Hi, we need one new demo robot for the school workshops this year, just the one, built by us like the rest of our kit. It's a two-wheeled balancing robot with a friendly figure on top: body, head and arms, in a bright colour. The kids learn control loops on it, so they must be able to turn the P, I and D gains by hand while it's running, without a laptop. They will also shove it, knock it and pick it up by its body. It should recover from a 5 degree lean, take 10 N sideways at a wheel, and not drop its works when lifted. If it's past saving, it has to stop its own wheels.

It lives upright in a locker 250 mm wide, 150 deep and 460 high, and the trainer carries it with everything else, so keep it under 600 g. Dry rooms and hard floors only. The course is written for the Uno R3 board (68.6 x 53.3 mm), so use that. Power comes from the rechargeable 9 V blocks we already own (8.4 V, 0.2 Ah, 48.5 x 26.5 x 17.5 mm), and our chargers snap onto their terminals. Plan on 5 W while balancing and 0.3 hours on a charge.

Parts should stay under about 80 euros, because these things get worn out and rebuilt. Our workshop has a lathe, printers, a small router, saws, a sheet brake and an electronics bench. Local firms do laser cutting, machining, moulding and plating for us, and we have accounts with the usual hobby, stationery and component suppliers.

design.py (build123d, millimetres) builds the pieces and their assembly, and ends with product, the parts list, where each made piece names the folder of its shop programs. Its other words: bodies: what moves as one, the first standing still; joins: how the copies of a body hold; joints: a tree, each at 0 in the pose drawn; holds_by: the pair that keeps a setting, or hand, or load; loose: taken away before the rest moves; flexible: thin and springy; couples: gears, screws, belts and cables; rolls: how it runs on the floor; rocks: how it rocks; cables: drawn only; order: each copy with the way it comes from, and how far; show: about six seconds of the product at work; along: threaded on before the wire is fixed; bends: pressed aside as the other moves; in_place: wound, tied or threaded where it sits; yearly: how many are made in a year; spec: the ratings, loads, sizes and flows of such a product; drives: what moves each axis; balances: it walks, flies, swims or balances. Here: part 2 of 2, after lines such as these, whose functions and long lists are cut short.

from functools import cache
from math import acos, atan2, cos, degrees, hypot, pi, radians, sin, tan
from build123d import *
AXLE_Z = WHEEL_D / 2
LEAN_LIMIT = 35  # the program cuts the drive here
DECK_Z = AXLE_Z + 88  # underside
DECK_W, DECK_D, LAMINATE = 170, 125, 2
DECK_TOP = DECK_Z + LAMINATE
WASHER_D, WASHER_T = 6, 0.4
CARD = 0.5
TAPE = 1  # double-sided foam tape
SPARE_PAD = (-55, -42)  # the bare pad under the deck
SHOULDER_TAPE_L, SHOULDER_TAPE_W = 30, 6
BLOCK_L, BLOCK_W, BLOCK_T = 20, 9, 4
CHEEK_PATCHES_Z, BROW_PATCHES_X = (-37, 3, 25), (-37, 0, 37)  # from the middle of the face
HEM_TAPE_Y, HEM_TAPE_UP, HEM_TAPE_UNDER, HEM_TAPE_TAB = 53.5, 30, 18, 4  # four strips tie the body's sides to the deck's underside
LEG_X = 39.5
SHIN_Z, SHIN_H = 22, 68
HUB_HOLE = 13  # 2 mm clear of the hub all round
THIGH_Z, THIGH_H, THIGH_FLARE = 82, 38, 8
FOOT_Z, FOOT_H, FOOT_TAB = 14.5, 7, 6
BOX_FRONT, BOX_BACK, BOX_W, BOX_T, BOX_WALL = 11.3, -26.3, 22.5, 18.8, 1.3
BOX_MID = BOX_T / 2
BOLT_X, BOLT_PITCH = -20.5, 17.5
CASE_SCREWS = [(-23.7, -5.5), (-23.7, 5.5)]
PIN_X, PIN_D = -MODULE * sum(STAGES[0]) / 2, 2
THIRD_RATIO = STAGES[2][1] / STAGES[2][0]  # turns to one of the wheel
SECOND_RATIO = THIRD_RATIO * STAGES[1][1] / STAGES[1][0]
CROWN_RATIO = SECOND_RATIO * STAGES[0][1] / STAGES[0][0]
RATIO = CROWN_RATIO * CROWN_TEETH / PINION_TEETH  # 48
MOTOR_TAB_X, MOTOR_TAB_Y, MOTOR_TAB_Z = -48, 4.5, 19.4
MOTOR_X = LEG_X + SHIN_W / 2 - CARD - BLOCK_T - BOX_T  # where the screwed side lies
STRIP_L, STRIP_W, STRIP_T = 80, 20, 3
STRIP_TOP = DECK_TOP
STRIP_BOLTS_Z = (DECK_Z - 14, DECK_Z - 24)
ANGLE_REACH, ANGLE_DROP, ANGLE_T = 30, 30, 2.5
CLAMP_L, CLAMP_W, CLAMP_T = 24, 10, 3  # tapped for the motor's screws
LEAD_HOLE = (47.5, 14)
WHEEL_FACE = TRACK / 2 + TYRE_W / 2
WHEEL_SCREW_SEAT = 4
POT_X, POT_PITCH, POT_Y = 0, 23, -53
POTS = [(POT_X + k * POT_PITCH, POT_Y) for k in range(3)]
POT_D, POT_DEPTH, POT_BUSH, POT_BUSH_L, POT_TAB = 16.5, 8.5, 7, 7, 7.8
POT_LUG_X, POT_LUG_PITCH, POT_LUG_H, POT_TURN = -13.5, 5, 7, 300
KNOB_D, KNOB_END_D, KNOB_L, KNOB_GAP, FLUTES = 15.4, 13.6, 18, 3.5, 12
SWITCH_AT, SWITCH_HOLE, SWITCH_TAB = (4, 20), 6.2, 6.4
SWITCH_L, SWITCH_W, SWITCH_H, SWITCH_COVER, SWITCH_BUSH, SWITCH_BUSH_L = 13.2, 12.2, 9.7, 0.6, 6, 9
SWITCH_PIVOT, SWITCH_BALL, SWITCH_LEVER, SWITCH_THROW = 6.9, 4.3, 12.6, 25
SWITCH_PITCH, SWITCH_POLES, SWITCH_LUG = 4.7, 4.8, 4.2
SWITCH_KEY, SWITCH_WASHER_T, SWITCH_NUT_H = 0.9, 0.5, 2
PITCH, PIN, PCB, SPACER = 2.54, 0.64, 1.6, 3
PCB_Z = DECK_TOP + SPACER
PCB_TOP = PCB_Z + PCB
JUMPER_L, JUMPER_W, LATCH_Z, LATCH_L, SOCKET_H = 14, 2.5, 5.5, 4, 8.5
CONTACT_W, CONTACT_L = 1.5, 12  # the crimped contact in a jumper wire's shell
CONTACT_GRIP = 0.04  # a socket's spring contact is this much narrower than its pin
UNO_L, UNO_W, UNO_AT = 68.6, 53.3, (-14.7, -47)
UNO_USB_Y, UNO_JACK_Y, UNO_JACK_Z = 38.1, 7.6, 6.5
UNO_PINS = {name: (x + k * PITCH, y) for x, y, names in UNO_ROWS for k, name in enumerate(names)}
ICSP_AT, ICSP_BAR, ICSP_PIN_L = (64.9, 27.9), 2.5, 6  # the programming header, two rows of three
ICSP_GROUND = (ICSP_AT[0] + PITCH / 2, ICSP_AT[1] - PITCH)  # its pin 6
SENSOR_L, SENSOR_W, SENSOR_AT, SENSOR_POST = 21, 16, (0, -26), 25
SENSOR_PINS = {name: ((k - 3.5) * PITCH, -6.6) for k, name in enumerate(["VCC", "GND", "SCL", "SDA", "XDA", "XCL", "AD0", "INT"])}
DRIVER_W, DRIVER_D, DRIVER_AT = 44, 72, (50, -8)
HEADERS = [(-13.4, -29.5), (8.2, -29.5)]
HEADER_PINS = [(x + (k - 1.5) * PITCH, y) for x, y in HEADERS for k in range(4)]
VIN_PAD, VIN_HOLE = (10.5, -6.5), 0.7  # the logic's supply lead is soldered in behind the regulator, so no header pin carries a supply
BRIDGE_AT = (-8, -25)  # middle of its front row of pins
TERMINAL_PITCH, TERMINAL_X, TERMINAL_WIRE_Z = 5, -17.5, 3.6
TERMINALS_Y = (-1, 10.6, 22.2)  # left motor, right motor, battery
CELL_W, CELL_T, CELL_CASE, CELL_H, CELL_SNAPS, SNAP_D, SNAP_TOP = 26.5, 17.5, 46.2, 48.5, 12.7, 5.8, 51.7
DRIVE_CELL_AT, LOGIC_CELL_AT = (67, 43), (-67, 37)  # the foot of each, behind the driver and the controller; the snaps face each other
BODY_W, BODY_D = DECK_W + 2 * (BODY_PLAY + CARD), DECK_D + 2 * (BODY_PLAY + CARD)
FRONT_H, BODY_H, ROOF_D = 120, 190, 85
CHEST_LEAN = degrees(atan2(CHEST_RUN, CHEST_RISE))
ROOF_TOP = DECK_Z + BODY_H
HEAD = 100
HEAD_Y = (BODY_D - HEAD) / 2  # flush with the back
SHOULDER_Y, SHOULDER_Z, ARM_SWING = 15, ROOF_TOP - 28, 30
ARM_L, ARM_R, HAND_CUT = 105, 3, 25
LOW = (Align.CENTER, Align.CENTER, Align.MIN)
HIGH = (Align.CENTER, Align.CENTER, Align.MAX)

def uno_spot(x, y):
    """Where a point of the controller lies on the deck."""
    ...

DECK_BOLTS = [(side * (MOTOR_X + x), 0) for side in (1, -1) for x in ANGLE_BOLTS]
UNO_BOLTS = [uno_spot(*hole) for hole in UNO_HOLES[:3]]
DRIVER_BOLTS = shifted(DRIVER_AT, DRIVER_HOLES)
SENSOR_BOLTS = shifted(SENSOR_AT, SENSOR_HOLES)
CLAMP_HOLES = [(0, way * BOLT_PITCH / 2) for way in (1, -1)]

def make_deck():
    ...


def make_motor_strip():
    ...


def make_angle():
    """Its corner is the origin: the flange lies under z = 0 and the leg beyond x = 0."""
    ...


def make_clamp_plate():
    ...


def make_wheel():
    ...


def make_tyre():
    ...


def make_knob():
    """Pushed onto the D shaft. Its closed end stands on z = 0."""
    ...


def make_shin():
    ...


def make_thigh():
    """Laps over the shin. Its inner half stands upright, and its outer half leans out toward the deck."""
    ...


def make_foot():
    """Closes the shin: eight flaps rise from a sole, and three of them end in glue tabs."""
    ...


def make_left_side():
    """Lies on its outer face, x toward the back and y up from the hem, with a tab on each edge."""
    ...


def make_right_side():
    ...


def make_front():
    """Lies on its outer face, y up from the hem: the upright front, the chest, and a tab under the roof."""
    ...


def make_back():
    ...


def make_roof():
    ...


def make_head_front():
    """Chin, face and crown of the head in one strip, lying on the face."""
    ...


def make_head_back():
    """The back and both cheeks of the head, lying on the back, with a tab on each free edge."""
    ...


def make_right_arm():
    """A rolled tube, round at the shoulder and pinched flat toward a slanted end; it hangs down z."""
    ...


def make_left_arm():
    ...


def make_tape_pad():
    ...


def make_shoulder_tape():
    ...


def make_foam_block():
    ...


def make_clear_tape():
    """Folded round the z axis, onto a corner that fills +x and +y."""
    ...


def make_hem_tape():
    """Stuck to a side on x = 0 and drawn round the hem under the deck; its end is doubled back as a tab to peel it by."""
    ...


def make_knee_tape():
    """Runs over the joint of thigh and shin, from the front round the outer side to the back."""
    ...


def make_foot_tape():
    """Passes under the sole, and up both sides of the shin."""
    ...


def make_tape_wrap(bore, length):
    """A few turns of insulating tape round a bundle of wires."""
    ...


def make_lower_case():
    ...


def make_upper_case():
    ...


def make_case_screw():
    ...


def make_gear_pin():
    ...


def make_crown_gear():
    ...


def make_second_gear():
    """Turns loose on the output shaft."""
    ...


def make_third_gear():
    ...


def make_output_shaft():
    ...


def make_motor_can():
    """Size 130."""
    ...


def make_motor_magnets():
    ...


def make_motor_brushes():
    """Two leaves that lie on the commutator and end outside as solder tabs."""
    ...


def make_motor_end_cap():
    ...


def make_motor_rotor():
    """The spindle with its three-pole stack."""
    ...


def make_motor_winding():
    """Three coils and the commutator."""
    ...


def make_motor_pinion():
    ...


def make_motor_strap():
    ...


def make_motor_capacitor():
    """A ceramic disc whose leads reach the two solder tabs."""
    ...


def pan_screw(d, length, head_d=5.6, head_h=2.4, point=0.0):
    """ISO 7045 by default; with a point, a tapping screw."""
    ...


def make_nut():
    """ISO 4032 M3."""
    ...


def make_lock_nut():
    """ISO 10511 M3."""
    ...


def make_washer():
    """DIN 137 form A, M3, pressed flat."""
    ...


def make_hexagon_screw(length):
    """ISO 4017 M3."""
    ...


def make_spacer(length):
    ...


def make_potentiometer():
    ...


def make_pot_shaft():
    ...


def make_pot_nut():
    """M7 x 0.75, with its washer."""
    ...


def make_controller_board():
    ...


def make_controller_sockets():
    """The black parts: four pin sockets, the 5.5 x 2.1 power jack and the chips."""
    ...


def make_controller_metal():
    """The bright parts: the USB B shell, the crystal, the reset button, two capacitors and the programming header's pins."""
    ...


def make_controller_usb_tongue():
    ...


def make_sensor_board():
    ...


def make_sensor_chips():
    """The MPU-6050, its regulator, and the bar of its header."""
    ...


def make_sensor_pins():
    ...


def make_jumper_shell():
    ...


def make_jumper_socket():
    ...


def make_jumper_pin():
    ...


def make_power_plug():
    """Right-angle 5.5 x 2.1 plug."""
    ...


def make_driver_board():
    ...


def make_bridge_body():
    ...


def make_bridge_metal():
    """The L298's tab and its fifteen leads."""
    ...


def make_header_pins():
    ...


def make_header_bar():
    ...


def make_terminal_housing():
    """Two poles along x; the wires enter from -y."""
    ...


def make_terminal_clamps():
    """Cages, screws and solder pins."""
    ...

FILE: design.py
# ================================================================ Toggle switch: it seats on z = 0, bush up, and its lever swings along x
def make_switch_body():
    """The insulating case, with the lugs moulded into it."""
    with BuildPart() as body:
        with Locations((0, 0, -SWITCH_COVER)):
            Box(SWITCH_L, SWITCH_W, SWITCH_H - SWITCH_COVER, align=HIGH)
        chamfer(body.edges().filter_by(Axis.Z), 0.5)
        add(make_switch_bush(), mode=Mode.SUBTRACT)  # grooves for the cover's straps
        add(make_switch_lugs(), mode=Mode.SUBTRACT)
    return body.part


def make_switch_bush():
    with BuildPart() as bush:
        Box(SWITCH_L / 2, SWITCH_W, SWITCH_H + SWITCH_COVER, align=HIGH)  # the cover's two straps, folded round the case
        Box(SWITCH_L, SWITCH_W - 2 * SWITCH_COVER, SWITCH_H, align=HIGH, mode=Mode.SUBTRACT)
        Box(SWITCH_L, SWITCH_W - 6 * SWITCH_COVER, 2 * SWITCH_H, align=HIGH, mode=Mode.SUBTRACT)
        Box(SWITCH_L, SWITCH_W, SWITCH_COVER, align=HIGH)
        Cylinder(SWITCH_BUSH / 2, SWITCH_BUSH_L, align=LOW)  # M6 x 0.75
        chamfer(bush.edges().sort_by(Axis.Z)[-1], 0.4)
        with Locations((SWITCH_BUSH / 2, 0, 0.5)):  # keyway
            Box(SWITCH_KEY, SWITCH_KEY + 0.1, SWITCH_BUSH_L, align=LOW, mode=Mode.SUBTRACT)
        with Locations((0, 0, SWITCH_BUSH_L)):
            Hole(SWITCH_BALL / 2 + 0.05, SWITCH_BUSH_L / 2)
    return bush.part


def make_switch_lugs():
    with BuildPart() as lugs:
        with Locations((0, 0, -SWITCH_H)), GridLocations(SWITCH_PITCH, SWITCH_POLES, 3, 2):
            Box(0.8, 2, 2 * SWITCH_LUG)
            with Locations((0, 0, SWITCH_LUG)):  # contact
                Box(2, 2, 0.8)
            with Locations((0, 0, 1.5 - SWITCH_LUG)):
                Cylinder(0.6, 1, rotation=(0, 90, 0), mode=Mode.SUBTRACT)
    return lugs.part


def make_switch_lever():
    """Off: it leans to -x, and the middle lugs are parted from those at -x."""
    tip = 1.5
    with BuildPart() as lever:
        with Locations(Location((0, 0, SWITCH_PIVOT), (0, -SWITCH_THROW / 2, 0))):
            Sphere(SWITCH_BALL / 2)
            Cone(1, tip, SWITCH_LEVER - tip, align=LOW)
            with Locations((0, 0, SWITCH_LEVER - tip)):
                Sphere(tip)
    return lever.part


def make_switch_washer():
    """Its key lies in the bush's keyway and its tab in a hole of the deck."""
    with BuildPart() as washer:
        with BuildSketch(Plane.XY.offset(LAMINATE)):
            Circle(5.5)
            Rectangle(SWITCH_TAB, 2.4, align=(Align.MIN, Align.CENTER))
            Circle(SWITCH_BUSH / 2 + 0.1, mode=Mode.SUBTRACT)
            with Locations((SWITCH_BUSH / 2 + 0.1, 0)):
                Rectangle(SWITCH_KEY, SWITCH_KEY)
        extrude(amount=SWITCH_WASHER_T)
        with Locations((SWITCH_TAB, 0, LAMINATE + SWITCH_WASHER_T)):
            Box(SWITCH_WASHER_T, 2.4, LAMINATE, align=HIGH)
    return washer.part


def make_switch_nut():
    """M6 x 0.75."""
    with BuildPart() as nut:
        with BuildSketch():
            RegularPolygon(4, 6, major_radius=False)
        extrude(amount=SWITCH_NUT_H)
        Hole(SWITCH_BUSH / 2)
    return nut.part


# ================================================================ 9 V block, standing on z = 0
def make_battery():
    with BuildPart() as battery:
        Box(CELL_W, CELL_T, CELL_CASE, align=LOW)
        fillet(battery.edges().filter_by(Axis.Z), 2.2)
        chamfer(battery.edges().group_by(Axis.Z)[0] + battery.edges().group_by(Axis.Z)[-1], 0.5)
        with Locations((CELL_SNAPS / 2, 0, CELL_CASE)):  # plus: a stud
            Cylinder(SNAP_D / 2, CELL_H - CELL_CASE, align=LOW)
        with BuildSketch(Plane.XY.offset(CELL_CASE)):  # minus: a six-sided socket
            with Locations((-CELL_SNAPS / 2, 0)):
                RegularPolygon(4.3, 6)
                Circle(SNAP_D / 2, mode=Mode.SUBTRACT)
        extrude(amount=CELL_H - CELL_CASE)
    return battery.part


def make_battery_snap():
    with BuildPart() as snap:
        with BuildSketch(Plane.XY.offset(CELL_CASE)):
            RectangleRounded(26, 13, 4)
        extrude(amount=SNAP_TOP - CELL_CASE)
        fillet(snap.edges().group_by(Axis.Z)[-1], 1.2)
        with BuildSketch(Plane.XY.offset(CELL_CASE)):  # a socket for the cell's stud, and a stud for its socket
            with Locations((CELL_SNAPS / 2, 0)):
                Circle((SNAP_D - CONTACT_GRIP) / 2)
            with Locations((-CELL_SNAPS / 2, 0)):
                Circle(4.5)
                Circle((SNAP_D + CONTACT_GRIP) / 2, mode=Mode.SUBTRACT)
        extrude(amount=CELL_H - CELL_CASE, mode=Mode.SUBTRACT)
    return snap.part


# ================================================================ Where things lie; of each pair the one at +x comes first
UP, DOWN, RIGHT, LEFT, FORE, AFT = (0, 0, 1), (0, 0, -1), (1, 0, 0), (-1, 0, 0), (0, -1, 0), (0, 1, 0)
SIDES = [Rot(0, 0, 0), Rot(0, 0, 180)]


def at(origin, z_dir=UP, x_dir=None):
    return Plane(origin, x_dir=x_dir, z_dir=z_dir).location


def both(*places):
    return [side * place for side in SIDES for place in places]


def on_leg(x, z, y=0):
    """Lying on a face of the leg, with its own x pointing down."""
    return at((x, y, z), RIGHT, DOWN)


MOTOR = on_leg(MOTOR_X, AXLE_Z)
MOTORS, GEAR_PINS = both(MOTOR), both(MOTOR * Pos(PIN_X, 0))
WHEELS = both(at((WHEEL_FACE, 0, AXLE_Z), LEFT, UP))
UNO = Pos(*UNO_AT, PCB_Z) * Rot(0, 0, 90)
SENSOR = Pos(*SENSOR_AT, DECK_TOP + SENSOR_POST)
DRIVER = Pos(*DRIVER_AT, PCB_TOP)
SWITCH = at((*SWITCH_AT, DECK_TOP), DOWN, AFT)
TERMINALS = [DRIVER * Pos(TERMINAL_X, y) * Rot(0, 0, -90) for y in TERMINALS_Y]
POT_SEATS = [at((x, y, DECK_TOP), DOWN, AFT) for x, y in POTS]
KNOBS = [at((x, y, DECK_Z - KNOB_GAP - KNOB_L), UP, FORE) for x, y in POTS]
CELL_Z = DECK_TOP + TAPE + CELL_T / 2
CELLS = [at((*DRIVE_CELL_AT, CELL_Z), LEFT, FORE), at((*LOGIC_CELL_AT, CELL_Z), RIGHT, AFT)]
POWER_PLUG = Pos(*uno_spot(-2, UNO_JACK_Y), PCB_TOP + UNO_JACK_Z)
HEAD_Z = ROOF_TOP + TAPE + HEAD / 2
ARMS = [Pos(way * (BODY_W / 2 + TAPE), SHOULDER_Y, SHOULDER_Z) * Rot(-ARM_SWING, 0, 0) for way in (1, -1)]
HANDS = [arm * Pos(0, -2, -ARM_L) * Rot(-HAND_CUT, 0, 0) * at((way * CARD, 0, BLOCK_W / 2 + 1), (way, 0, 0), AFT) for arm, way in zip(ARMS, (1, -1))]
SHOULDERS = [arm * at((0, 0, -SHOULDER_TAPE_L / 2 - 4), (-way, 0, 0), DOWN) for arm, way in zip(ARMS, (1, -1))]
PATCHES = [Pos(way * BODY_W / 2, -BODY_D / 2, DECK_Z + FRONT_H) * Rot(-lean, 0, 0) * Pos(0, 0, along) * Rot(0, 0, 45 + 45 * way)
           for way in (1, -1) for lean, along in ((0, -14), (CHEST_LEAN, 15), (CHEST_LEAN, 42), (CHEST_LEAN, 66))]
FACE = Pos(0, HEAD_Y - HEAD / 2, HEAD_Z)
HEAD_PATCHES = [*[FACE * Pos(-HEAD / 2, 0, z) for z in CHEEK_PATCHES_Z], *[FACE * at((x, 0, HEAD / 2), LEFT, AFT) for x in BROW_PATCHES_X], FACE * at((0, 0, -HEAD / 2), RIGHT, AFT)]
HEM_TAPES = both(*[Pos(BODY_W / 2, way * HEM_TAPE_Y, DECK_Z) for way in (1, -1)])
PADS = [Pos(*DRIVE_CELL_AT, DECK_TOP) * Pos(-CELL_CASE / 2, 0), Pos(*LOGIC_CELL_AT, DECK_TOP) * Pos(CELL_CASE / 2, 0),
        Pos(*SPARE_PAD, DECK_Z - TAPE) * Rot(0, 0, 90),
        *[Pos(way * HEAD / 4, (BODY_D - ROOF_D) / 2, ROOF_TOP) * Rot(0, 0, 90) for way in (1, -1)]]  # head

# Each screw that takes a nut: the seat of its head, and the thickness that it clamps
BOARD_GRIP = PCB + SPACER + LAMINATE
FRAME_BOLTS = [(seat, STRIP_T + ANGLE_T) for seat in both(*[at((MOTOR_X + ANGLE_T, 0, z), RIGHT) for z in STRIP_BOLTS_Z])] \
    + [(Pos(x, y, DECK_TOP), LAMINATE + ANGLE_T) for x, y in DECK_BOLTS]
BOARD_BOLTS = {
    "Long board screw": [(Pos(*UNO_BOLTS[0], PCB_TOP), BOARD_GRIP)],
    "Board screw": [(Pos(x, y, PCB_TOP), BOARD_GRIP) for x, y in [UNO_BOLTS[1], *DRIVER_BOLTS[:3]]],
    # From below, as only a low head fits over a thigh; they are tightened before the sleeves go on
    "Hexagon screw": [(at((x, y, DECK_Z), DOWN), BOARD_GRIP) for x, y in (UNO_BOLTS[2], DRIVER_BOLTS[3])],
    "Sensor screw": [(at((x, y, DECK_Z), DOWN), LAMINATE + SENSOR_POST + PCB) for x, y in SENSOR_BOLTS],
}
WASHER_SEATS = [seat * Pos(0, 0, -grip) * Rot(180, 0, 0) for bolts in BOARD_BOLTS.values() for seat, grip in bolts]
SCREW_L = {"Frame screw": 10, "Motor screw": 25, "Long board screw": 16, "Board screw": 12, "Sensor screw": 35}
WHEEL_SCREW = (2.2, 9.5)

# Jumper wires: the controller's pin for each pin of the driver's headers, of the sensor, and of the knobs
# Each header serves one bridge, and both have one pin-out: input, enable, input, ground
HEADER_WIRES = [{"IN1": "D6", "ENA": "D5", "IN2": "D7", "GND": "GND3"}, {"IN3": "D8", "ENB": "D10", "IN4": "D9", "GND": "ICSP6"}]
DRIVER_WIRES = [pin for header in HEADER_WIRES for pin in header.values()]
SENSOR_WIRES = {"VCC": "5V", "GND": "GND1", "SCL": "A5", "SDA": "A4", "INT": "D2"}
WIPER_PINS, POT_PLUS, POT_MINUS = ["A0", "A1", "A2"], "IOREF", "GND2"
PLUGS = {pin: UNO * Pos(*UNO_PINS[pin], PCB + SOCKET_H) for pin in [*DRIVER_WIRES, "VIN", *SENSOR_WIRES.values(), *WIPER_PINS, POT_PLUS, POT_MINUS] if pin in UNO_PINS}
ICSP_SOCKET = UNO * Pos(*ICSP_GROUND, PCB + ICSP_BAR)
DRIVER_SOCKETS = [DRIVER * Pos(x, y, PITCH) for x, y in HEADER_PINS]
SENSOR_SOCKETS = [SENSOR * Pos(*SENSOR_PINS[pin], -PITCH) * Rot(0, 180, 0) for pin in SENSOR_WIRES]
SOCKETS = [ICSP_SOCKET, *DRIVER_SOCKETS, *SENSOR_SOCKETS]
# Tape round the signal wires, the left motor's leads and the right motor's
WIRE_D, WRAP_L = 1.3, 11
SIGNAL_WRAP, LEFT_WRAP, RIGHT_WRAP = at((-34, -4, 162), (5, 0, -1), AFT), at((-44, -27, 160), (5, 1, -2)), at((73, 6, 156), (-1, 0, 3), AFT)


def end_of(place, x=0, y=0, z=0, way=UP):
    """A point of a part, and a direction there."""
    point = (place * Pos(x, y, z)).position
    return point, (place * Pos(x, y, z) * Pos(way)).position - point


def jumper_end(place):
    return end_of(place, z=CONTACT_L)


def through_wrap(wrap, x, y=0):
    return [end_of(wrap, x, y, way * (WRAP_L / 2 + 1)) for way in (-1, 1)]


def wire(colour, start, *between, end):
    """start and end: a terminal and the way out of it. Between them: points, alone or with their direction."""
    stops = [start, *[(Vector(stop[0]), Vector(stop[1])) if len(stop) == 2 else (Vector(stop), None) for stop in between], (end[0], -end[1])]
    ways = [way or (p - stops[k - 1][0]).normalized() + (stops[k + 1][0] - p).normalized() for k, (p, way) in enumerate(stops)]
    return {"d": WIRE_D, "finish": f"{colour} plastic", "through": [["frame", [round(v, 2) for v in p], [round(v, 3) for v in way.normalized()]] for (p, _), way in zip(stops, ways)]}


def signal_wires():
    bundle = [(WIRE_D * cos(k * pi / 3), WIRE_D * sin(k * pi / 3)) for k in range(6)] + [(0, 0), None]
    for pin, socket, spot in zip(DRIVER_WIRES, DRIVER_SOCKETS, bundle):
        plug = PLUGS.get(pin, ICSP_SOCKET)
        x, y = socket.position.X, plug.position.Y
        if spot:
            lead = [(-57, 0.7 * y - 1, 164 + spot[1]), *through_wrap(SIGNAL_WRAP, *spot), (0, 2 * spot[0] - 8, 155 + 2 * spot[1])]
        else:
            lead = [(-28, y - 5, 158), (-8, 2, 160), (15, -10, 160)]
        yield wire("white", jumper_end(plug), *lead, (x - 16, -28, 160 + x / 8), end=jumper_end(socket))


def logic_supply_wire():
    """Plugged into the controller's VIN, and soldered into the driver."""
    pad = end_of(DRIVER, *VIN_PAD)
    return wire("white", jumper_end(PLUGS["VIN"]), (-9, PLUGS["VIN"].position.Y - 3, 162), (15, -8, 162), (48, -13, 157), (pad[0] + Vector(0, 0, 10), DOWN), end=pad)


def sensor_wires():
    for k, (pin, socket) in enumerate(zip(SENSOR_WIRES.values(), SENSOR_SOCKETS)):
        (x, y, z), plug = end_of(socket, z=JUMPER_L)[0], PLUGS[pin].position
        turn = [((x, y, z), DOWN), ((x, y - 4.5, z - 4.5), FORE), ((x, y - 9, z), UP)]
        yield wire("black" if pin == "GND1" else "white", jumper_end(socket), *turn, (x - 2, y - 8, 153), (0.7 * plug.X + 0.3 * x, plug.Y - 10, 163 + k), end=jumper_end(PLUGS[pin]))


def knob_wires():
    lug = lambda k, side: end_of(POT_SEATS[k], side * POT_LUG_PITCH, POT_LUG_X, -POT_LUG_H, DOWN)
    for k, pin in enumerate(WIPER_PINS):
        hop = [(POTS[k][0] - 22, POT_Y + 4, 145 + k)] * (k > 0)
        yield wire("white", lug(k, 0), *hop, (-14, -42 + 2 * k, 152 + k), (-14 - k, -6 + 2 * k, 164 + k), end=jumper_end(PLUGS[pin]))
    for colour, side, pin, top in (("black", -1, POT_MINUS, 146), ("blue", 1, POT_PLUS, 139)):
        yield wire(colour, lug(0, side), (-15, -42 + 2 * side, 151), (-17, PLUGS[pin].position.Y - 9, 162), end=jumper_end(PLUGS[pin]))
        for k in (0, 1):
            yield wire(colour, lug(k, side), (POTS[k][0] + POT_LUG_X + POT_PITCH / 2, POT_Y + side * POT_LUG_PITCH, top), end=lug(k + 1, side))


def terminal_end(terminal, way):
    """The last stretch of a wire into one pole."""
    return end_of(terminal, way * TERMINAL_PITCH / 2, -6, TERMINAL_WIRE_Z, AFT), end_of(terminal, way * TERMINAL_PITCH / 2, 0, TERMINAL_WIRE_Z, FORE)


def motor_wires():
    """Up inside the thigh, through the deck, out under the board above, and over to the driver's terminals."""
    for way in (1, -1):
        x, y, gap = LEAD_HOLE[0] - 1.5, LEAD_HOLE[1] + way * 0.7, DECK_TOP + SPACER / 2
        rise = [((x, y, DECK_Z - 12), UP), ((x, y, gap - 4.5), UP), ((x + 4.5, y, gap), RIGHT), ((72, y, gap), RIGHT), ((77, y, gap + 5), UP)]
        loops = [([*through_wrap(RIGHT_WRAP, way * WIRE_D / 2), (56, 3 + way, 167), (30, 3 + 2 * way, 157), ((21, 2.6 + 2.5 * way, 140), DOWN)], TERMINALS[1], -way),
                 ([(-80, -22 - way, 149), (-65, -29 - way, 165), *through_wrap(LEFT_WRAP, way * WIRE_D / 2), (-15, -13 - way, 155), (10, -10 - 2 * way, 152), ((21, -9 - 2.5 * way, 140), DOWN)], TERMINALS[0], way)]
        for side, motor, (loop, terminal, pole) in zip(SIDES, MOTORS, loops):
            mouth, clamp = terminal_end(terminal, pole)
            tab = end_of(motor, MOTOR_TAB_X - 1, way * MOTOR_TAB_Y, MOTOR_TAB_Z - 0.8, LEFT)
            yield wire("white", tab, *[end_of(side, *point, heading) for point, heading in rise], *loop, mouth, end=clamp)


def battery_wires():
    """Each plus lead goes by way of one pole of the switch; each minus lead goes straight to its load. The loops let the snaps come off."""
    snap = lambda cell, way: end_of(cell, 13, way * 1.2, SNAP_TOP - 2.5, RIGHT)
    lug = lambda row, pole: end_of(SWITCH, row * SWITCH_PITCH, pole * SWITCH_POLES / 2, -SWITCH_H - SWITCH_LUG, DOWN)
    plug = lambda way: end_of(POWER_PLUG, way * 0.8, -6, 14)
    drive, logic = CELLS
    (plus_mouth, plus), (minus_mouth, minus) = terminal_end(TERMINALS[2], -1), terminal_end(TERMINALS[2], 1)
    yield wire("red", snap(drive, 1), ((17, 23, 141), UP), ((11.7, 21.5, 146), LEFT), end=lug(0, 1))
    yield wire("red", lug(-1, 1), ((11.2, 16, 144.5), RIGHT), ((16, 16.7, 139.5), DOWN), plus_mouth, end=plus)
    yield wire("black", snap(drive, -1), ((13.5, 22, 132), (-1, -2, 0)), ((12, 17, 131), FORE), ((18, 11.7, 132), RIGHT), minus_mouth, end=minus)
    yield wire("red", snap(logic, 1), ((-9, 57, 138), RIGHT), ((-1, 49, 142), FORE), ((1.6, 27, 146), FORE), end=lug(0, -1))
    yield wire("red", lug(-1, -1), (0, 11, 157), (-4, -6, 167), (-18, -46, 163), end=plug(1))
    yield wire("black", snap(logic, -1), ((-12, 56, 135), RIGHT), ((-6, 50, 139), FORE), (-7, 24, 154), (-6, -6, 167), (-20, -46, 163), end=plug(-1))


if __name__ == "__main__":
    screws = {name: pan_screw(3, length) for name, length in SCREW_L.items()}
    nut, lock_nut, knob, wheel = make_nut(), make_lock_nut(), make_knob(), make_wheel()
    jumper_shell, jumper_pin, jumper_socket = make_jumper_shell(), make_jumper_pin(), make_jumper_socket()
    assembly = Compound(children=[
        Pos(0, 0, DECK_Z) * make_deck(),  # Deck-1
        *[place * make_motor_strip() for place in both(on_leg(MOTOR_X - STRIP_T, STRIP_TOP))],  # Motor strip
        *[place * make_angle() for place in both(Pos(MOTOR_X, 0, DECK_Z))],  # Angle
        *[place * make_clamp_plate() for place in both(on_leg(MOTOR_X - STRIP_T - CLAMP_T, AXLE_Z - BOLT_X))],  # Clamp plate
        *[place * make_lower_case() for place in MOTORS],  # Gearbox lower case
        *[place * make_upper_case() for place in MOTORS],  # Gearbox upper case
        *[place * make_case_screw() for place in both(*[MOTOR * Pos(x, y, BOX_T - 2) for x, y in CASE_SCREWS])],  # Gearbox screw
        *[place * make_gear_pin() for place in MOTORS],  # Gear pin
        *[place * make_crown_gear() for place in GEAR_PINS],  # Crown gear
        *[place * make_second_gear() for place in MOTORS],  # Second gear
        *[place * make_third_gear() for place in GEAR_PINS],  # Third gear
        *[place * make_output_shaft() for place in MOTORS],  # Output shaft
        *[place * make_motor_can() for place in MOTORS],  # Motor can
        *[place * make_motor_magnets() for place in MOTORS],  # Motor magnets
        *[place * make_motor_end_cap() for place in MOTORS],  # Motor end cap
        *[place * make_motor_brushes() for place in MOTORS],  # Motor brushes
        *[place * make_motor_rotor() for place in MOTORS],  # Motor rotor
        *[place * make_motor_winding() for place in MOTORS],  # Motor winding
        *[place * make_motor_pinion() for place in MOTORS],  # Motor pinion
        *[place * make_motor_strap() for place in MOTORS],  # Motor strap
        *[place * make_motor_capacitor() for place in MOTORS],  # Motor capacitor
        *[place * wheel for place in WHEELS],  # Wheel
        *[place * make_tyre() for place in WHEELS],  # Tyre
        *[place * at((0, 0, WHEEL_SCREW_SEAT), DOWN) * pan_screw(*WHEEL_SCREW, 4.2, 1.8, point=0.9) for place in WHEELS],  # Wheel screw
        *[place * make_shin() for place in both(Pos(LEG_X, 0, SHIN_Z))],  # Shin
        *[place * make_thigh() for place in both(Pos(LEG_X, 0, THIGH_Z))],  # Thigh
        *[place * make_foot() for place in both(Pos(LEG_X, 0, FOOT_Z))],  # Foot
        *[place * make_knee_tape() for place in both(Pos(LEG_X, 0, THIGH_Z))],  # Knee tape
        *[place * make_foot_tape() for place in both(Pos(LEG_X, 0, FOOT_Z))],  # Foot tape
        *[place * make_foam_block() for place in both(on_leg(MOTOR_X + BOX_T, AXLE_Z + (HUB_HOLE + BLOCK_L) / 2)) + HANDS],  # Foam block
        *[seat * screws["Frame screw"] for seat, _ in FRAME_BOLTS],  # Frame screw
        *[seat * Pos(0, 0, -grip) * Rot(180, 0, 0) * lock_nut for seat, grip in FRAME_BOLTS],  # Lock nut
        *[seat * screws["Motor screw"] for seat in both(*[MOTOR * Pos(BOLT_X, y, BOX_T) for _, y in CLAMP_HOLES])],  # Motor screw
        *[seat * screws["Long board screw"] for seat, _ in BOARD_BOLTS["Long board screw"]],  # Long board screw
        *[seat * screws["Board screw"] for seat, _ in BOARD_BOLTS["Board screw"]],  # Board screw
        *[seat * make_hexagon_screw(SCREW_L["Board screw"]) for seat, _ in BOARD_BOLTS["Hexagon screw"]],  # Hexagon screw
        *[seat * screws["Sensor screw"] for seat, _ in BOARD_BOLTS["Sensor screw"]],  # Sensor screw
        *[seat * make_washer() for seat in WASHER_SEATS],  # Wave washer
        *[seat * Pos(0, 0, WASHER_T) * nut for seat in WASHER_SEATS],  # Nut
        *[Pos(x, y, DECK_TOP) * make_spacer(SPACER) for x, y in UNO_BOLTS + DRIVER_BOLTS],  # Spacer
        *[Pos(x, y, DECK_TOP) * make_spacer(SENSOR_POST) for x, y in SENSOR_BOLTS],  # Sensor post
        UNO * make_controller_board(),  # Controller board-1
        UNO * make_controller_sockets(),  # Controller sockets-1
        UNO * make_controller_metal(),  # Controller metal parts-1
        UNO * make_controller_usb_tongue(),  # Controller USB tongue-1
        SENSOR * make_sensor_board(),  # Sensor board-1
        SENSOR * make_sensor_chips(),  # Sensor chips-1
        SENSOR * make_sensor_pins(),  # Sensor pins-1
        Pos(*DRIVER_AT, PCB_Z) * make_driver_board(),  # Driver board-1
        DRIVER * Pos(*BRIDGE_AT) * make_bridge_body(),  # Bridge chip-1
        DRIVER * Pos(*BRIDGE_AT) * make_bridge_metal(),  # Bridge tab and leads-1
        *[DRIVER * Pos(x, y) * make_header_bar() for x, y in HEADERS],  # Header bar
        *[DRIVER * Pos(x, y) * make_header_pins() for x, y in HEADERS],  # Header pins
        *[place * make_terminal_housing() for place in TERMINALS],  # Terminal housing
        *[place * make_terminal_clamps() for place in TERMINALS],  # Terminal clamps
        SWITCH * make_switch_body(),  # Switch body-1
        SWITCH * make_switch_bush(),  # Switch bush-1
        SWITCH * make_switch_lugs(),  # Switch lugs-1
        SWITCH * make_switch_lever(),  # Switch lever-1
        SWITCH * make_switch_washer(),  # Switch washer-1
        SWITCH * Pos(0, 0, LAMINATE + SWITCH_WASHER_T) * make_switch_nut(),  # Switch nut-1
        *[place * make_potentiometer() for place in POT_SEATS],  # Potentiometer
        *[place * make_pot_shaft() for place in POT_SEATS],  # Potentiometer shaft
        *[place * make_pot_nut() for place in POT_SEATS],  # Potentiometer nut
        *[place * knob for place in KNOBS],  # Knob
        *[place * make_tape_pad() for place in PADS],  # Tape pad
        *[place * make_battery() for place in CELLS],  # Battery
        *[place * make_battery_snap() for place in CELLS],  # Battery snap
        POWER_PLUG * make_power_plug(),  # Power plug-1
        *[place * jumper_shell for place in [*PLUGS.values(), *SOCKETS]],  # Jumper shell
        *[place * jumper_pin for place in PLUGS.values()],  # Jumper pin
        *[place * jumper_socket for place in SOCKETS],  # Jumper socket
        SIGNAL_WRAP * make_tape_wrap(3 * WIRE_D, WRAP_L),  # Signal wire wrap-1
        LEFT_WRAP * make_tape_wrap(2 * WIRE_D, WRAP_L),  # Black lead wrap-1
        RIGHT_WRAP * make_tape_wrap(2 * WIRE_D, WRAP_L),  # Brown lead wrap-1
        at((BODY_W / 2, 0, DECK_Z), LEFT, FORE) * make_right_side(),  # Right side-1
        at((-BODY_W / 2, 0, DECK_Z), RIGHT, AFT) * make_left_side(),  # Left side-1
        at((0, -BODY_D / 2, DECK_Z), AFT, LEFT) * make_front(),  # Front-1
        at((0, BODY_D / 2, DECK_Z), FORE, RIGHT) * make_back(),  # Back-1
        Pos(0, (BODY_D - ROOF_D) / 2, ROOF_TOP - CARD) * make_roof(),  # Roof-1
        *[place * make_clear_tape() for place in PATCHES + HEAD_PATCHES],  # Clear tape
        *[place * make_hem_tape() for place in HEM_TAPES],  # Hem tape
        at((0, HEAD_Y - HEAD / 2, HEAD_Z), AFT, LEFT) * make_head_front(),  # Head front-1
        at((0, HEAD_Y + HEAD / 2, HEAD_Z), FORE, RIGHT) * make_head_back(),  # Head back-1
        *[place * make_shoulder_tape() for place in SHOULDERS],  # Shoulder tape
        ARMS[0] * make_right_arm(),  # Right arm-1
        ARMS[1] * make_left_arm(),  # Left arm-1
    ])


# ================================================================ The product
YELLOW = "#f0e62e card"
GEAR_MOTOR = "TT gear motor with right-angle gearbox 1:48, 3-6 V, 200 rpm, 1 A and 0.08 N m at stall"
UNO_NAME, SENSOR_NAME = "Arduino Uno R3 controller module, 7-12 V", "GY-521 gyro and accelerometer module (MPU-6050), 5 V"
BRIDGE, POT = "L298N dual H-bridge chip, Multiwatt 15, 46 V 2 A", "rotary potentiometer 16 mm, 10k linear, D shaft 20, M7, lugs bent up"
HEADER, TERMINAL = "four-way pin header, 2.54 mm, 3 A", "KF301 screw terminal block, two-way, 5 mm, 300 V 10 A"
TOGGLE = "miniature DPDT toggle switch, 3 A, M6 bush with tab washer and nut"
HOBBY_WHEEL = "moulded robot wheel 70 x 9 with rubber tyre, for the 5.4 x 3.7 shaft of a TT gear motor"
JUMPER = "jumper wire end: one-way 2.54 mm connector shell with crimp contact, 3 A"
GEAR_MOTOR_PARTS = {
    "Gearbox lower case": ("ABS", "yellow plastic", 3.6), "Gearbox upper case": ("ABS", "yellow plastic", 3.4), "Gearbox screw": ("steel", "blackened steel", 0.4),
    "Gear pin": ("steel", "steel", 0.4), "Crown gear": ("acetal", "white plastic", 0.4), "Second gear": ("acetal", "white plastic", 0.8),
    "Third gear": ("acetal", "white plastic", 0.6), "Output shaft": ("nylon", "white plastic", 0.9), "Motor can": ("steel", "zinc steel", 6.5),
    "Motor magnets": ("ferrite", "dark grey plastic", 3.8), "Motor end cap": ("nylon", "black plastic", 1), "Motor brushes": ("phosphor bronze", "copper", 0.15),
    "Motor rotor": ("steel", "steel", 4.8), "Motor winding": ("copper", "copper", 2), "Motor pinion": ("acetal", "white plastic", 0.05), "Motor strap": ("PC", "clear", 0.4),
}
GEAR_TRAIN = [  # body, its pieces, a point of its axis, turns to one of the wheel's about the motor's own axes
    ("wheel", ["Output shaft", "Wheel", "Tyre", "Wheel screw"], (0, 0, BOX_T), 1),
    ("third gear", ["Third gear"], (PIN_X, 0, 14), -THIRD_RATIO),
    ("second gear", ["Second gear"], (0, 0, 11), SECOND_RATIO),
    ("crown gear", ["Crown gear"], (PIN_X, 0, 8), -CROWN_RATIO),
    ("rotor", ["Motor pinion", "Motor rotor", "Motor winding"], (BOX_BACK, 0, BOX_MID), RATIO),
]
LEGS = [("right", 1, 1), ("left", 2, -1)]  # name, number of its copies, side
GAINS = ["P knob", "I knob", "D knob"]
BODY_LIFT = 120  # well clear of the wires; it comes off to charge the batteries


def made(folder, material, finish):
    return {"folder": folder, "material": material, "finish": finish}


def bought(name, material, finish, grams, **more):
    return {"bought": name, "material": material, "finish": finish, "grams": grams, **more}


def copies(name, first, last=None):
    return [f"{name}-{k}" for k in range(first, (last or first) + 1)]


def put(names, way, travel=25):
    return {"put": [names] if isinstance(names, str) else names, "from": list(way), "travel": travel}


def frame_screws(first, way, nut_way):
    return [put(copies("Frame screw", first, first + 1), way, 45), put(copies("Lock nut", first, first + 1), nut_way, 12)]


def board_screws(screws, first, way, nut_way):
    """first: the number of their first washer and nut."""
    return [put(screws, way, 45), *[put(copies(part, first, first + len(screws) - 1), nut_way, 12) for part in ("Wave washer", "Nut")]]


def leg_steps(name, n, side):
    """The strip is pushed home in its mortise, and the angle is laid into the corner that it makes with the deck."""
    out, inward = (side, 0, 0), (-side, 0, 0)
    unit = [f"{part}-{n}" for part in GEAR_MOTOR_PARTS if part != "Gearbox screw"] + copies("Gearbox screw", 2 * n - 1, 2 * n)
    return [put(f"Motor strip-{n}", DOWN), put(f"Angle-{n}", DOWN), *frame_screws(2 * n - 1, out, inward), *frame_screws(2 * n + 3, UP, DOWN),
            put(unit, out, 35), put(f"Clamp plate-{n}", inward), put(copies("Motor screw", 2 * n - 1, 2 * n), out, 45), put(f"Motor capacitor-{n}", out)]


def sleeve_steps(name, n, side):
    out = (side, 0, 0)
    return [put(f"Foam block-{n}", out), *[{"put": [f"{strip}-{n}"], "in_place": "wound"} for strip in ("Shin", "Thigh", "Knee tape")], put(f"Foot-{n}", DOWN), put(f"Foot tape-{n}", DOWN),
            put([f"Wheel-{n}", f"Tyre-{n}"], out), put(f"Wheel screw-{n}", out)]


def pot_steps(n):
    return [put([f"Potentiometer-{n}", f"Potentiometer shaft-{n}"], UP, 40), put(f"Potentiometer nut-{n}", DOWN), put(f"Knob-{n}", DOWN)]


def train_joints(name, n, side):
    for body, _, point, _ in GEAR_TRAIN:
        yield {"name": f"{name} {body}", "type": "hinge", "on": "frame", "moves": f"{name} {body}",
               "at": list(end_of(MOTORS[n - 1], *point)[0]), "axis": list(DOWN if body == "rotor" else RIGHT)}


def train_couples(name, n, side):
    for (driver, wheel, _, turns), (follower, pinion, _, more) in zip(GEAR_TRAIN, GEAR_TRAIN[1:]):
        yield {"follows": f"{name} {follower}", "drive": f"{name} {driver}", "ratio": more / turns * (side if follower == "rotor" else 1),
               "between": [f"{pinion[0]}-{n}", f"{wheel[0]}-{n}"], "unit": True}


SOLDERED = [["Bridge chip-1", "Bridge tab and leads-1"], *[[f"Header bar-{n}", f"Header pins-{n}"] for n in (1, 2)],
            *[[f"Terminal housing-{n}", f"Terminal clamps-{n}"] for n in (1, 2, 3)]]
CONTACTS = copies("Jumper pin", 1, len(PLUGS)) + copies("Jumper socket", 1, len(SOCKETS))
JUMPER_ENDS = [[f"Jumper shell-{k}", contact] for k, contact in enumerate(CONTACTS, 1)]
PANELS = ["Front-1", "Back-1", "Roof-1"]
CARD_PIECES = ["Foot", "Right side", "Left side", "Front", "Back", "Roof", "Head front", "Head back", "Right arm", "Left arm"]

product = {
    "name": "DIY self-balancing wheeled robot",
    "yearly": 1,
    "pieces": {
        "Deck": made("deck", "phenolic laminate", "#6e6a62 plastic"),

        "Motor strip": made("motor_strip", "phenolic laminate", "#6e6a62 plastic"),
        "Angle": made("angle", "aluminium 5052-H32", "aluminium"),
        "Clamp plate": {**made("clamp_plate", "mild steel S235", "zinc steel"),
                        "threads": [{"male": False, "d": 3, "pitch": 0.5, "from": [x, y, 0], "to": [x, y, CLAMP_T]} for x, y in CLAMP_HOLES]},
        "Driver board": made("driver_board", "FR4", "#8a6a2a plastic"),
        **{name: made(name.lower().replace(" ", "_"), "card", YELLOW) for name in CARD_PIECES},
        **{name: {**made(name.lower(), "card", YELLOW), "flexible": True} for name in ("Shin", "Thigh")},  # strips that are rolled round the leg
        **{name: made(name.lower().replace(" ", "_"), "foam", "white foam") for name in ("Tape pad", "Shoulder tape", "Foam block")},
        **{name: bought(GEAR_MOTOR, *row) for name, row in GEAR_MOTOR_PARTS.items()},
        "Wheel": bought(HOBBY_WHEEL, "ABS", "#d01a22 plastic", 6),
        "Tyre": bought(HOBBY_WHEEL, "rubber", "black rubber", 9.5),
        "Knob": bought("push-on control knob for shaft 6 mm D, 15 x 18, fluted, grey", "ABS", "#858d9a plastic", 2),
        "Motor capacitor": bought("ceramic disc capacitor 100 nF 50 V", "ceramic", "orange plastic", 0.15),
        **{name: {"bought": f"ISO7045 M3x{length}"} for name, length in SCREW_L.items()},  # the motor's screws have a nylon locking patch
        "Hexagon screw": {"bought": f"ISO4017 M3x{SCREW_L['Board screw']}"},
        "Wheel screw": {"bought": "TAPPING {}x{}".format(*WHEEL_SCREW)},
        "Nut": {"bought": "ISO4032 M3"},
        "Lock nut": {"bought": "ISO10511 M3"},
        "Wave washer": bought(f"curved spring washer 3.2 x {WASHER_D} x {WASHER_T}, DIN 137 form A", "spring steel", "blackened steel", 0.06),
        "Spacer": bought(f"round spacer M3 x {SPACER}, bore 3.2, outside 6, nylon", "PA6", "natural white nylon", 0.07),
        "Sensor post": bought(f"round spacer M3 x {SENSOR_POST}, bore 3.2, outside 6, nylon", "PA6", "natural white nylon", 0.58),
        "Controller board": bought(UNO_NAME, "FR4", "#14505c plastic", 12),
        "Controller sockets": bought(UNO_NAME, "PBT", "black plastic", 8),
        "Controller metal parts": bought(UNO_NAME, "steel", "nickel", 4.8),
        "Controller USB tongue": bought(UNO_NAME, "PBT", "white plastic", 0.2),
        "Sensor board": bought(SENSOR_NAME, "FR4", "#1c4f9c plastic", 1.2),
        "Sensor chips": bought(SENSOR_NAME, "PBT", "black plastic", 0.4),
        "Sensor pins": bought(SENSOR_NAME, "brass", "tin", 0.3),
        "Bridge chip": bought(BRIDGE, "epoxy", "black plastic", 1.4),
        "Bridge tab and leads": bought(BRIDGE, "copper", "tin", 5),
        "Header bar": bought(HEADER, "PBT", "black plastic", 0.08),
        "Header pins": bought(HEADER, "brass", "gold", 0.16),
        "Terminal housing": bought(TERMINAL, "PA6", "#1f63c4 plastic", 0.5),
        "Terminal clamps": bought(TERMINAL, "brass", "tin", 1.2),
        "Switch body": bought(TOGGLE, "bakelite", "black plastic", 1.9),
        "Switch bush": bought(TOGGLE, "brass", "nickel", 1.4, threads=[{"male": True, "d": SWITCH_BUSH, "pitch": 0.75, "from": [0, 0, 0.5], "to": [0, 0, SWITCH_BUSH_L]}]),
        "Switch lugs": bought(TOGGLE, "brass", "tin", 0.36),
        "Switch lever": bought(TOGGLE, "brass", "chrome", 0.9),
        "Switch washer": bought(TOGGLE, "steel", "nickel", 0.3),
        "Switch nut": bought(TOGGLE, "brass", "nickel", 0.45, threads=[{"male": False, "d": SWITCH_BUSH, "pitch": 0.75, "from": [0, 0, 0], "to": [0, 0, SWITCH_NUT_H]}]),
        "Potentiometer": bought(POT, "steel", "brass", 6.5, threads=[{"male": True, "d": POT_BUSH, "pitch": 0.75, "from": [0, 0, 1], "to": [0, 0, POT_BUSH_L]}]),
        "Potentiometer shaft": bought(POT, "aluminium", "aluminium", 1.6),
        "Potentiometer nut": bought(POT, "brass", "nickel", 0.8, threads=[{"male": False, "d": POT_BUSH, "pitch": 0.75, "from": [0, 0, LAMINATE], "to": [0, 0, LAMINATE + 2.5]}]),
        "Battery": bought("9 V battery 6HR61 NiMH, rechargeable, 8.4 V, 0.2 Ah", "steel case with cells", "#24305a paint", 42),
        "Battery snap": bought("PP3 snap connector with two leads, studs 12.7 apart", "PVC", "black plastic", 2.4),
        "Power plug": bought("DC plug 5.5 x 2.1, right angle, 12 V 2 A", "PVC", "black plastic", 3),
        "Jumper shell": bought(JUMPER, "PBT", "#33373f plastic", 0.07),
        "Jumper pin": bought(JUMPER, "brass", "tin", 0.09),
        "Jumper socket": bought(JUMPER, "brass", "tin", 0.08),
        "Signal wire wrap": bought("brown adhesive tape, wound round the wires", "PVC", "#7a5a32 plastic", 0.2),
        "Black lead wrap": bought("black insulating tape, wound round the leads", "PVC", "black plastic", 0.15),
        "Brown lead wrap": bought("brown adhesive tape, wound round the leads", "PVC", "#7a5a32 plastic", 0.15),
        "Clear tape": bought("clear adhesive tape, 18 mm wide", "PET", "clear", 0.05),
        "Knee tape": bought("clear adhesive tape, 18 x 90", "PET", "clear", 0.15),
        "Foot tape": bought("clear adhesive tape, 18 x 48", "PET", "clear", 0.08),
        "Hem tape": bought("clear adhesive tape, 18 x 52", "PET", "clear", 0.09, flexible=True),
    },
    "bodies": {
        "frame": ["Deck-1"],
        **{f"{name} {body}": [f"{part}-{n}" for part in parts] for name, n, _ in LEGS for body, parts, _, _ in GEAR_TRAIN},
        **{gain: [f"Potentiometer shaft-{n}", f"Knob-{n}"] for n, gain in enumerate(GAINS, 1)},
        "switch": ["Switch lever-1"],
        "body": ["Right side-1", "Left side-1", *PANELS, "Head front-1", "Head back-1", "Right arm-1", "Left arm-1",
                 *copies("Clear tape", 1, 15), *copies("Hem tape", 1, 4), *copies("Tape pad", 4, 5), *copies("Shoulder tape", 1, 2), *copies("Foam block", 3, 4)],
    },
    # "glue" is adhesive tape, but for the card's tabs and laps
    # The batteries stay on their pads: each snap is pulled off, and a charger's snap lead takes its place
    "joins": [
        *[join for name, n, _ in LEGS for join in (
            [f"Motor capacitor-{n}", f"Motor brushes-{n}", "solder"],
            [f"Foam block-{n}", f"Gearbox upper case-{n}", "glue"], [f"Shin-{n}", f"Foam block-{n}", "glue"], [f"Thigh-{n}", f"Shin-{n}", "glue"], [f"Foot-{n}", f"Shin-{n}", "glue"],
            *[[f"{tape} tape-{n}", f"{card}-{n}", "glue"] for tape, upper in (("Knee", "Thigh"), ("Foot", "Foot")) for card in (upper, "Shin")],
            [f"Battery-{n}", f"Tape pad-{n}", "glue"],
            *[[f"{name.title()} side-1", other, "glue"] for other in [*PANELS, f"Shoulder tape-{n}", *copies("Clear tape", 4 * n - 3, 4 * n), *copies("Hem tape", 2 * n - 1, 2 * n)]],
            [f"{name.title()} arm-1", f"Shoulder tape-{n}", "glue"], [f"{name.title()} arm-1", f"Foam block-{n + 2}", "glue"],
            [f"Tape pad-{n + 3}", "Roof-1", "glue"], [f"Tape pad-{n + 3}", "Head front-1", "glue"])],
        *[[pad, "Deck-1", "glue"] for pad in copies("Tape pad", 1, 3)],
        *[[other, "Front-1", "glue"] for other in ["Roof-1", *copies("Clear tape", 1, 8)]],
        ["Roof-1", "Back-1", "glue"], ["Head front-1", "Head back-1", "glue"],
        *[[tape, "Head front-1", "glue"] for tape in copies("Clear tape", 9, 15)],
        *[[f"Knob-{n}", f"Potentiometer shaft-{n}", "press"] for n in (1, 2, 3)],
        *[[leads, "Driver board-1", "solder"] for _, leads in SOLDERED],
        # Press studs, pins and the plug are held by spring contacts, and pull off by hand
        *[[f"Battery snap-{n}", f"Battery-{n}", "press"] for n in (1, 2)],
        *[[plug, "Controller sockets-1", "press"] for plug in [*copies("Jumper pin", 1, len(PLUGS)), "Power plug-1"]],
        *[[f"Jumper socket-{k}", pins, "press"] for k, pins in enumerate(["Controller metal parts-1"] + ["Header pins-1"] * 4 + ["Header pins-2"] * 4 + ["Sensor pins-1"] * len(SENSOR_WIRES), 1)],
    ],
    "joints": [
        *[joint for leg in LEGS for joint in train_joints(*leg)],
        *[{"name": gain, "type": "hinge", "on": "frame", "moves": gain, "at": [*POTS[n - 1], DECK_Z], "axis": list(UP), "range": [-POT_TURN / 2, POT_TURN / 2],
           "holds_by": [f"Potentiometer shaft-{n}", f"Potentiometer-{n}"]} for n, gain in enumerate(GAINS, 1)],
        {"name": "switch", "type": "hinge", "on": "frame", "moves": "switch", "at": list(end_of(SWITCH, z=SWITCH_PIVOT)[0]), "axis": list(RIGHT), "range": [0, SWITCH_THROW],
         "holds_by": ["Switch lever-1", "Switch bush-1"]},
        # The body's ledges rest on the deck, its hem laps the deck's edge, and the four hem tapes tie it down, loaded in shear (about 23 N each, against a chassis of 4 N).
        {"name": "body", "type": "slide", "on": "frame", "moves": "body", "at": [0, 0, DECK_TOP], "axis": list(UP), "range": [0, BODY_LIFT], "loose": True},
    ],
    "couples": [couple for leg in LEGS for couple in train_couples(*leg)],
    "bends": [[tape, "Deck-1"] for tape in copies("Hem tape", 1, 4)],
    # Peak is what the supply gives: (8.4 V - 2.1 V in the bridge) / (6 ohm of winding + 2 x 1.45 ohm of battery and fuse) = 0.7 A a motor, of its 1 A at 6 V
    "drives": [{"joint": f"{name} wheel", "by": [f"Motor can-{n}", f"Motor rotor-{n}"], "rated": 0.02, "peak": 0.05, "speed": 1200, "brake": False} for name, n, _ in LEGS],
    "balances": True,
    "rocks": {"axis": list(RIGHT), "centre": [0, 0, AXLE_Z], "range": [-LEAN_LIMIT, LEAN_LIMIT]},  # it pitches about the axle, and the drives hold it up, not its weight
    "rolls": {"along": list(FORE), "wheels": [[f"{name} wheel", f"Tyre-{n}"] for name, n, _ in LEGS]},
    # Rails and signals
    #   8.4 V, right battery -> switch, right pole -> driver J5 -> resettable fuse F1 -> L298 (2 A a bridge); 0.5 A balancing, 1.4 to 1.7 A with both wheels stalled
    #   F1 holds 0.75 A and opens under a lasting stall, or when a reversed battery shorts through the diodes
    #   motors: J3 (left) and J4 (right), 0.16 A idle, 0.37 A rated and 0.7 A stalled each, held to 6 V by the pulse width; 100 nF across each
    #   8.4 V, left battery -> switch, left pole -> power plug -> controller, with its own diode and current limit; 0.1 A in all
    #   7.6 V, controller's VIN -> lead soldered into the driver at W1 -> 7805 -> 5 V for the L298's logic and the lamp, 40 mA; the motors' current doesn't touch this rail
    #   5 V, controller -> the sensor (4 mA), and through IOREF the three knobs (1.5 mA)
    #   driver J1 (left bridge): IN1 on D6, ENA on D5, IN2 on D7, ground on GND; J2 (right bridge): IN3 on D8, ENB on D10, IN4 on D9, ground on the ICSP header's pin 6
    #   J1's and J2's leads swapped only trade left for right
    #   sensor: SDA on A4, SCL on A5, INT on D2; knobs: P, I and D wipers on A0 to A2
    #   no brakes or encoders; pushed forward, the switch cuts both batteries; the program cuts the drives beyond 35 degrees of lean, or after a second at full drive
    "cables": [*signal_wires(), logic_supply_wire(), *sensor_wires(), *knob_wires(), *motor_wires(), *battery_wires()],
    "order": [
        {"put": ["Deck-1"]},
        *[step for leg in LEGS for step in leg_steps(*leg)],
        put(copies("Spacer", 1, 7) + copies("Sensor post", 1, 2), UP, 30),
        put(["Controller board-1", "Controller sockets-1", "Controller metal parts-1", "Controller USB tongue-1"], UP, 40),
        {"group": "driver", "steps": [{"put": ["Driver board-1"]}, *[put(part, UP) for part in SOLDERED]]},
        put("@driver", UP, 40),
        *board_screws(["Long board screw-1", *copies("Board screw", 1, 4)], 1, UP, DOWN), *board_screws(copies("Hexagon screw", 1, 2), 6, DOWN, UP),
        {"group": "sensor", "steps": [{"put": ["Sensor board-1", "Sensor chips-1", "Sensor pins-1"]}, *[put(end, DOWN, 10) for end in JUMPER_ENDS[-len(SENSOR_WIRES):]]]},
        put("@sensor", UP, 40), *board_screws(copies("Sensor screw", 1, 2), 8, DOWN, UP),
        *[step for n in (1, 2, 3) for step in pot_steps(n)],
        {"put": ["Switch body-1", "Switch bush-1", "Switch lugs-1", "Switch lever-1"], "path": [[0, 0, SWITCH_BUSH_L + 0.5], [0, 1.5, 0], [0, 0, 30]]},  # its leaning lever goes in first
        put("Switch washer-1", DOWN), put("Switch nut-1", DOWN),
        put(copies("Tape pad", 1, 2), UP, 40), put("Tape pad-3", DOWN),
        *[step for n, way in ((1, LEFT), (2, RIGHT)) for step in (
            {"group": f"battery {n}", "steps": [{"put": [f"Battery-{n}"]}, put(f"Battery snap-{n}", way, 10)]}, put(f"@battery {n}", UP, 40))],
        put("Power plug-1", FORE), *[put(end, UP) for end in JUMPER_ENDS[:-len(SENSOR_WIRES)]],
        {"put": ["Signal wire wrap-1", "Black lead wrap-1", "Brown lead wrap-1"], "in_place": "wound"},
        *[step for leg in LEGS for step in sleeve_steps(*leg)],
        {"group": "head", "steps": [{"put": ["Head back-1"]}, put("Head front-1", FORE, HEAD + 10), put(copies("Clear tape", 9, 15), FORE)]},
        {"group": "body", "steps": [
            {"put": ["Back-1"]}, put(["Right side-1", "Left side-1"], FORE), put("Front-1", FORE, 70), put("Roof-1", UP),
            put(copies("Clear tape", 1, 4), (1, -1, 0)), put(copies("Clear tape", 5, 8), (-1, -1, 0)),
            put(copies("Tape pad", 4, 5), UP), put("@head", UP),
            *[step for name, n, side in LEGS for step in (put(f"Shoulder tape-{n}", (side, 0, 0)), put(f"{name.title()} arm-1", (side, 0, 0)),
                                                        put(f"Foam block-{n + 2}", (0, -sin(radians(ARM_SWING)), -cos(radians(ARM_SWING)))))]]},
        put("@body", UP, 80), *[put(copies("Hem tape", 2 * n - 1, 2 * n), (side, 0, -1)) for _, n, side in LEGS],
    ],
    "show": [
        {"move": {"body": BODY_LIFT}, "seconds": 0.9},
        {"move": {"body": 0}, "seconds": 0.8},
        {"move": {"switch": SWITCH_THROW, "P knob": 120, "I knob": 80, "D knob": -60}, "seconds": 1},
        {"move": {"rock": 6}, "seconds": 0.4},
        {"move": {"roll": 260, "rock": -5}, "seconds": 1.4},
        {"move": {"roll": 0, "rock": 3}, "seconds": 1.4},
        {"move": {"rock": 0}, "seconds": 0.4},
    ],
    "spec": {"grams": 450, "volts": 8.4, "watts": 5, "run_hours": 0.3},
}
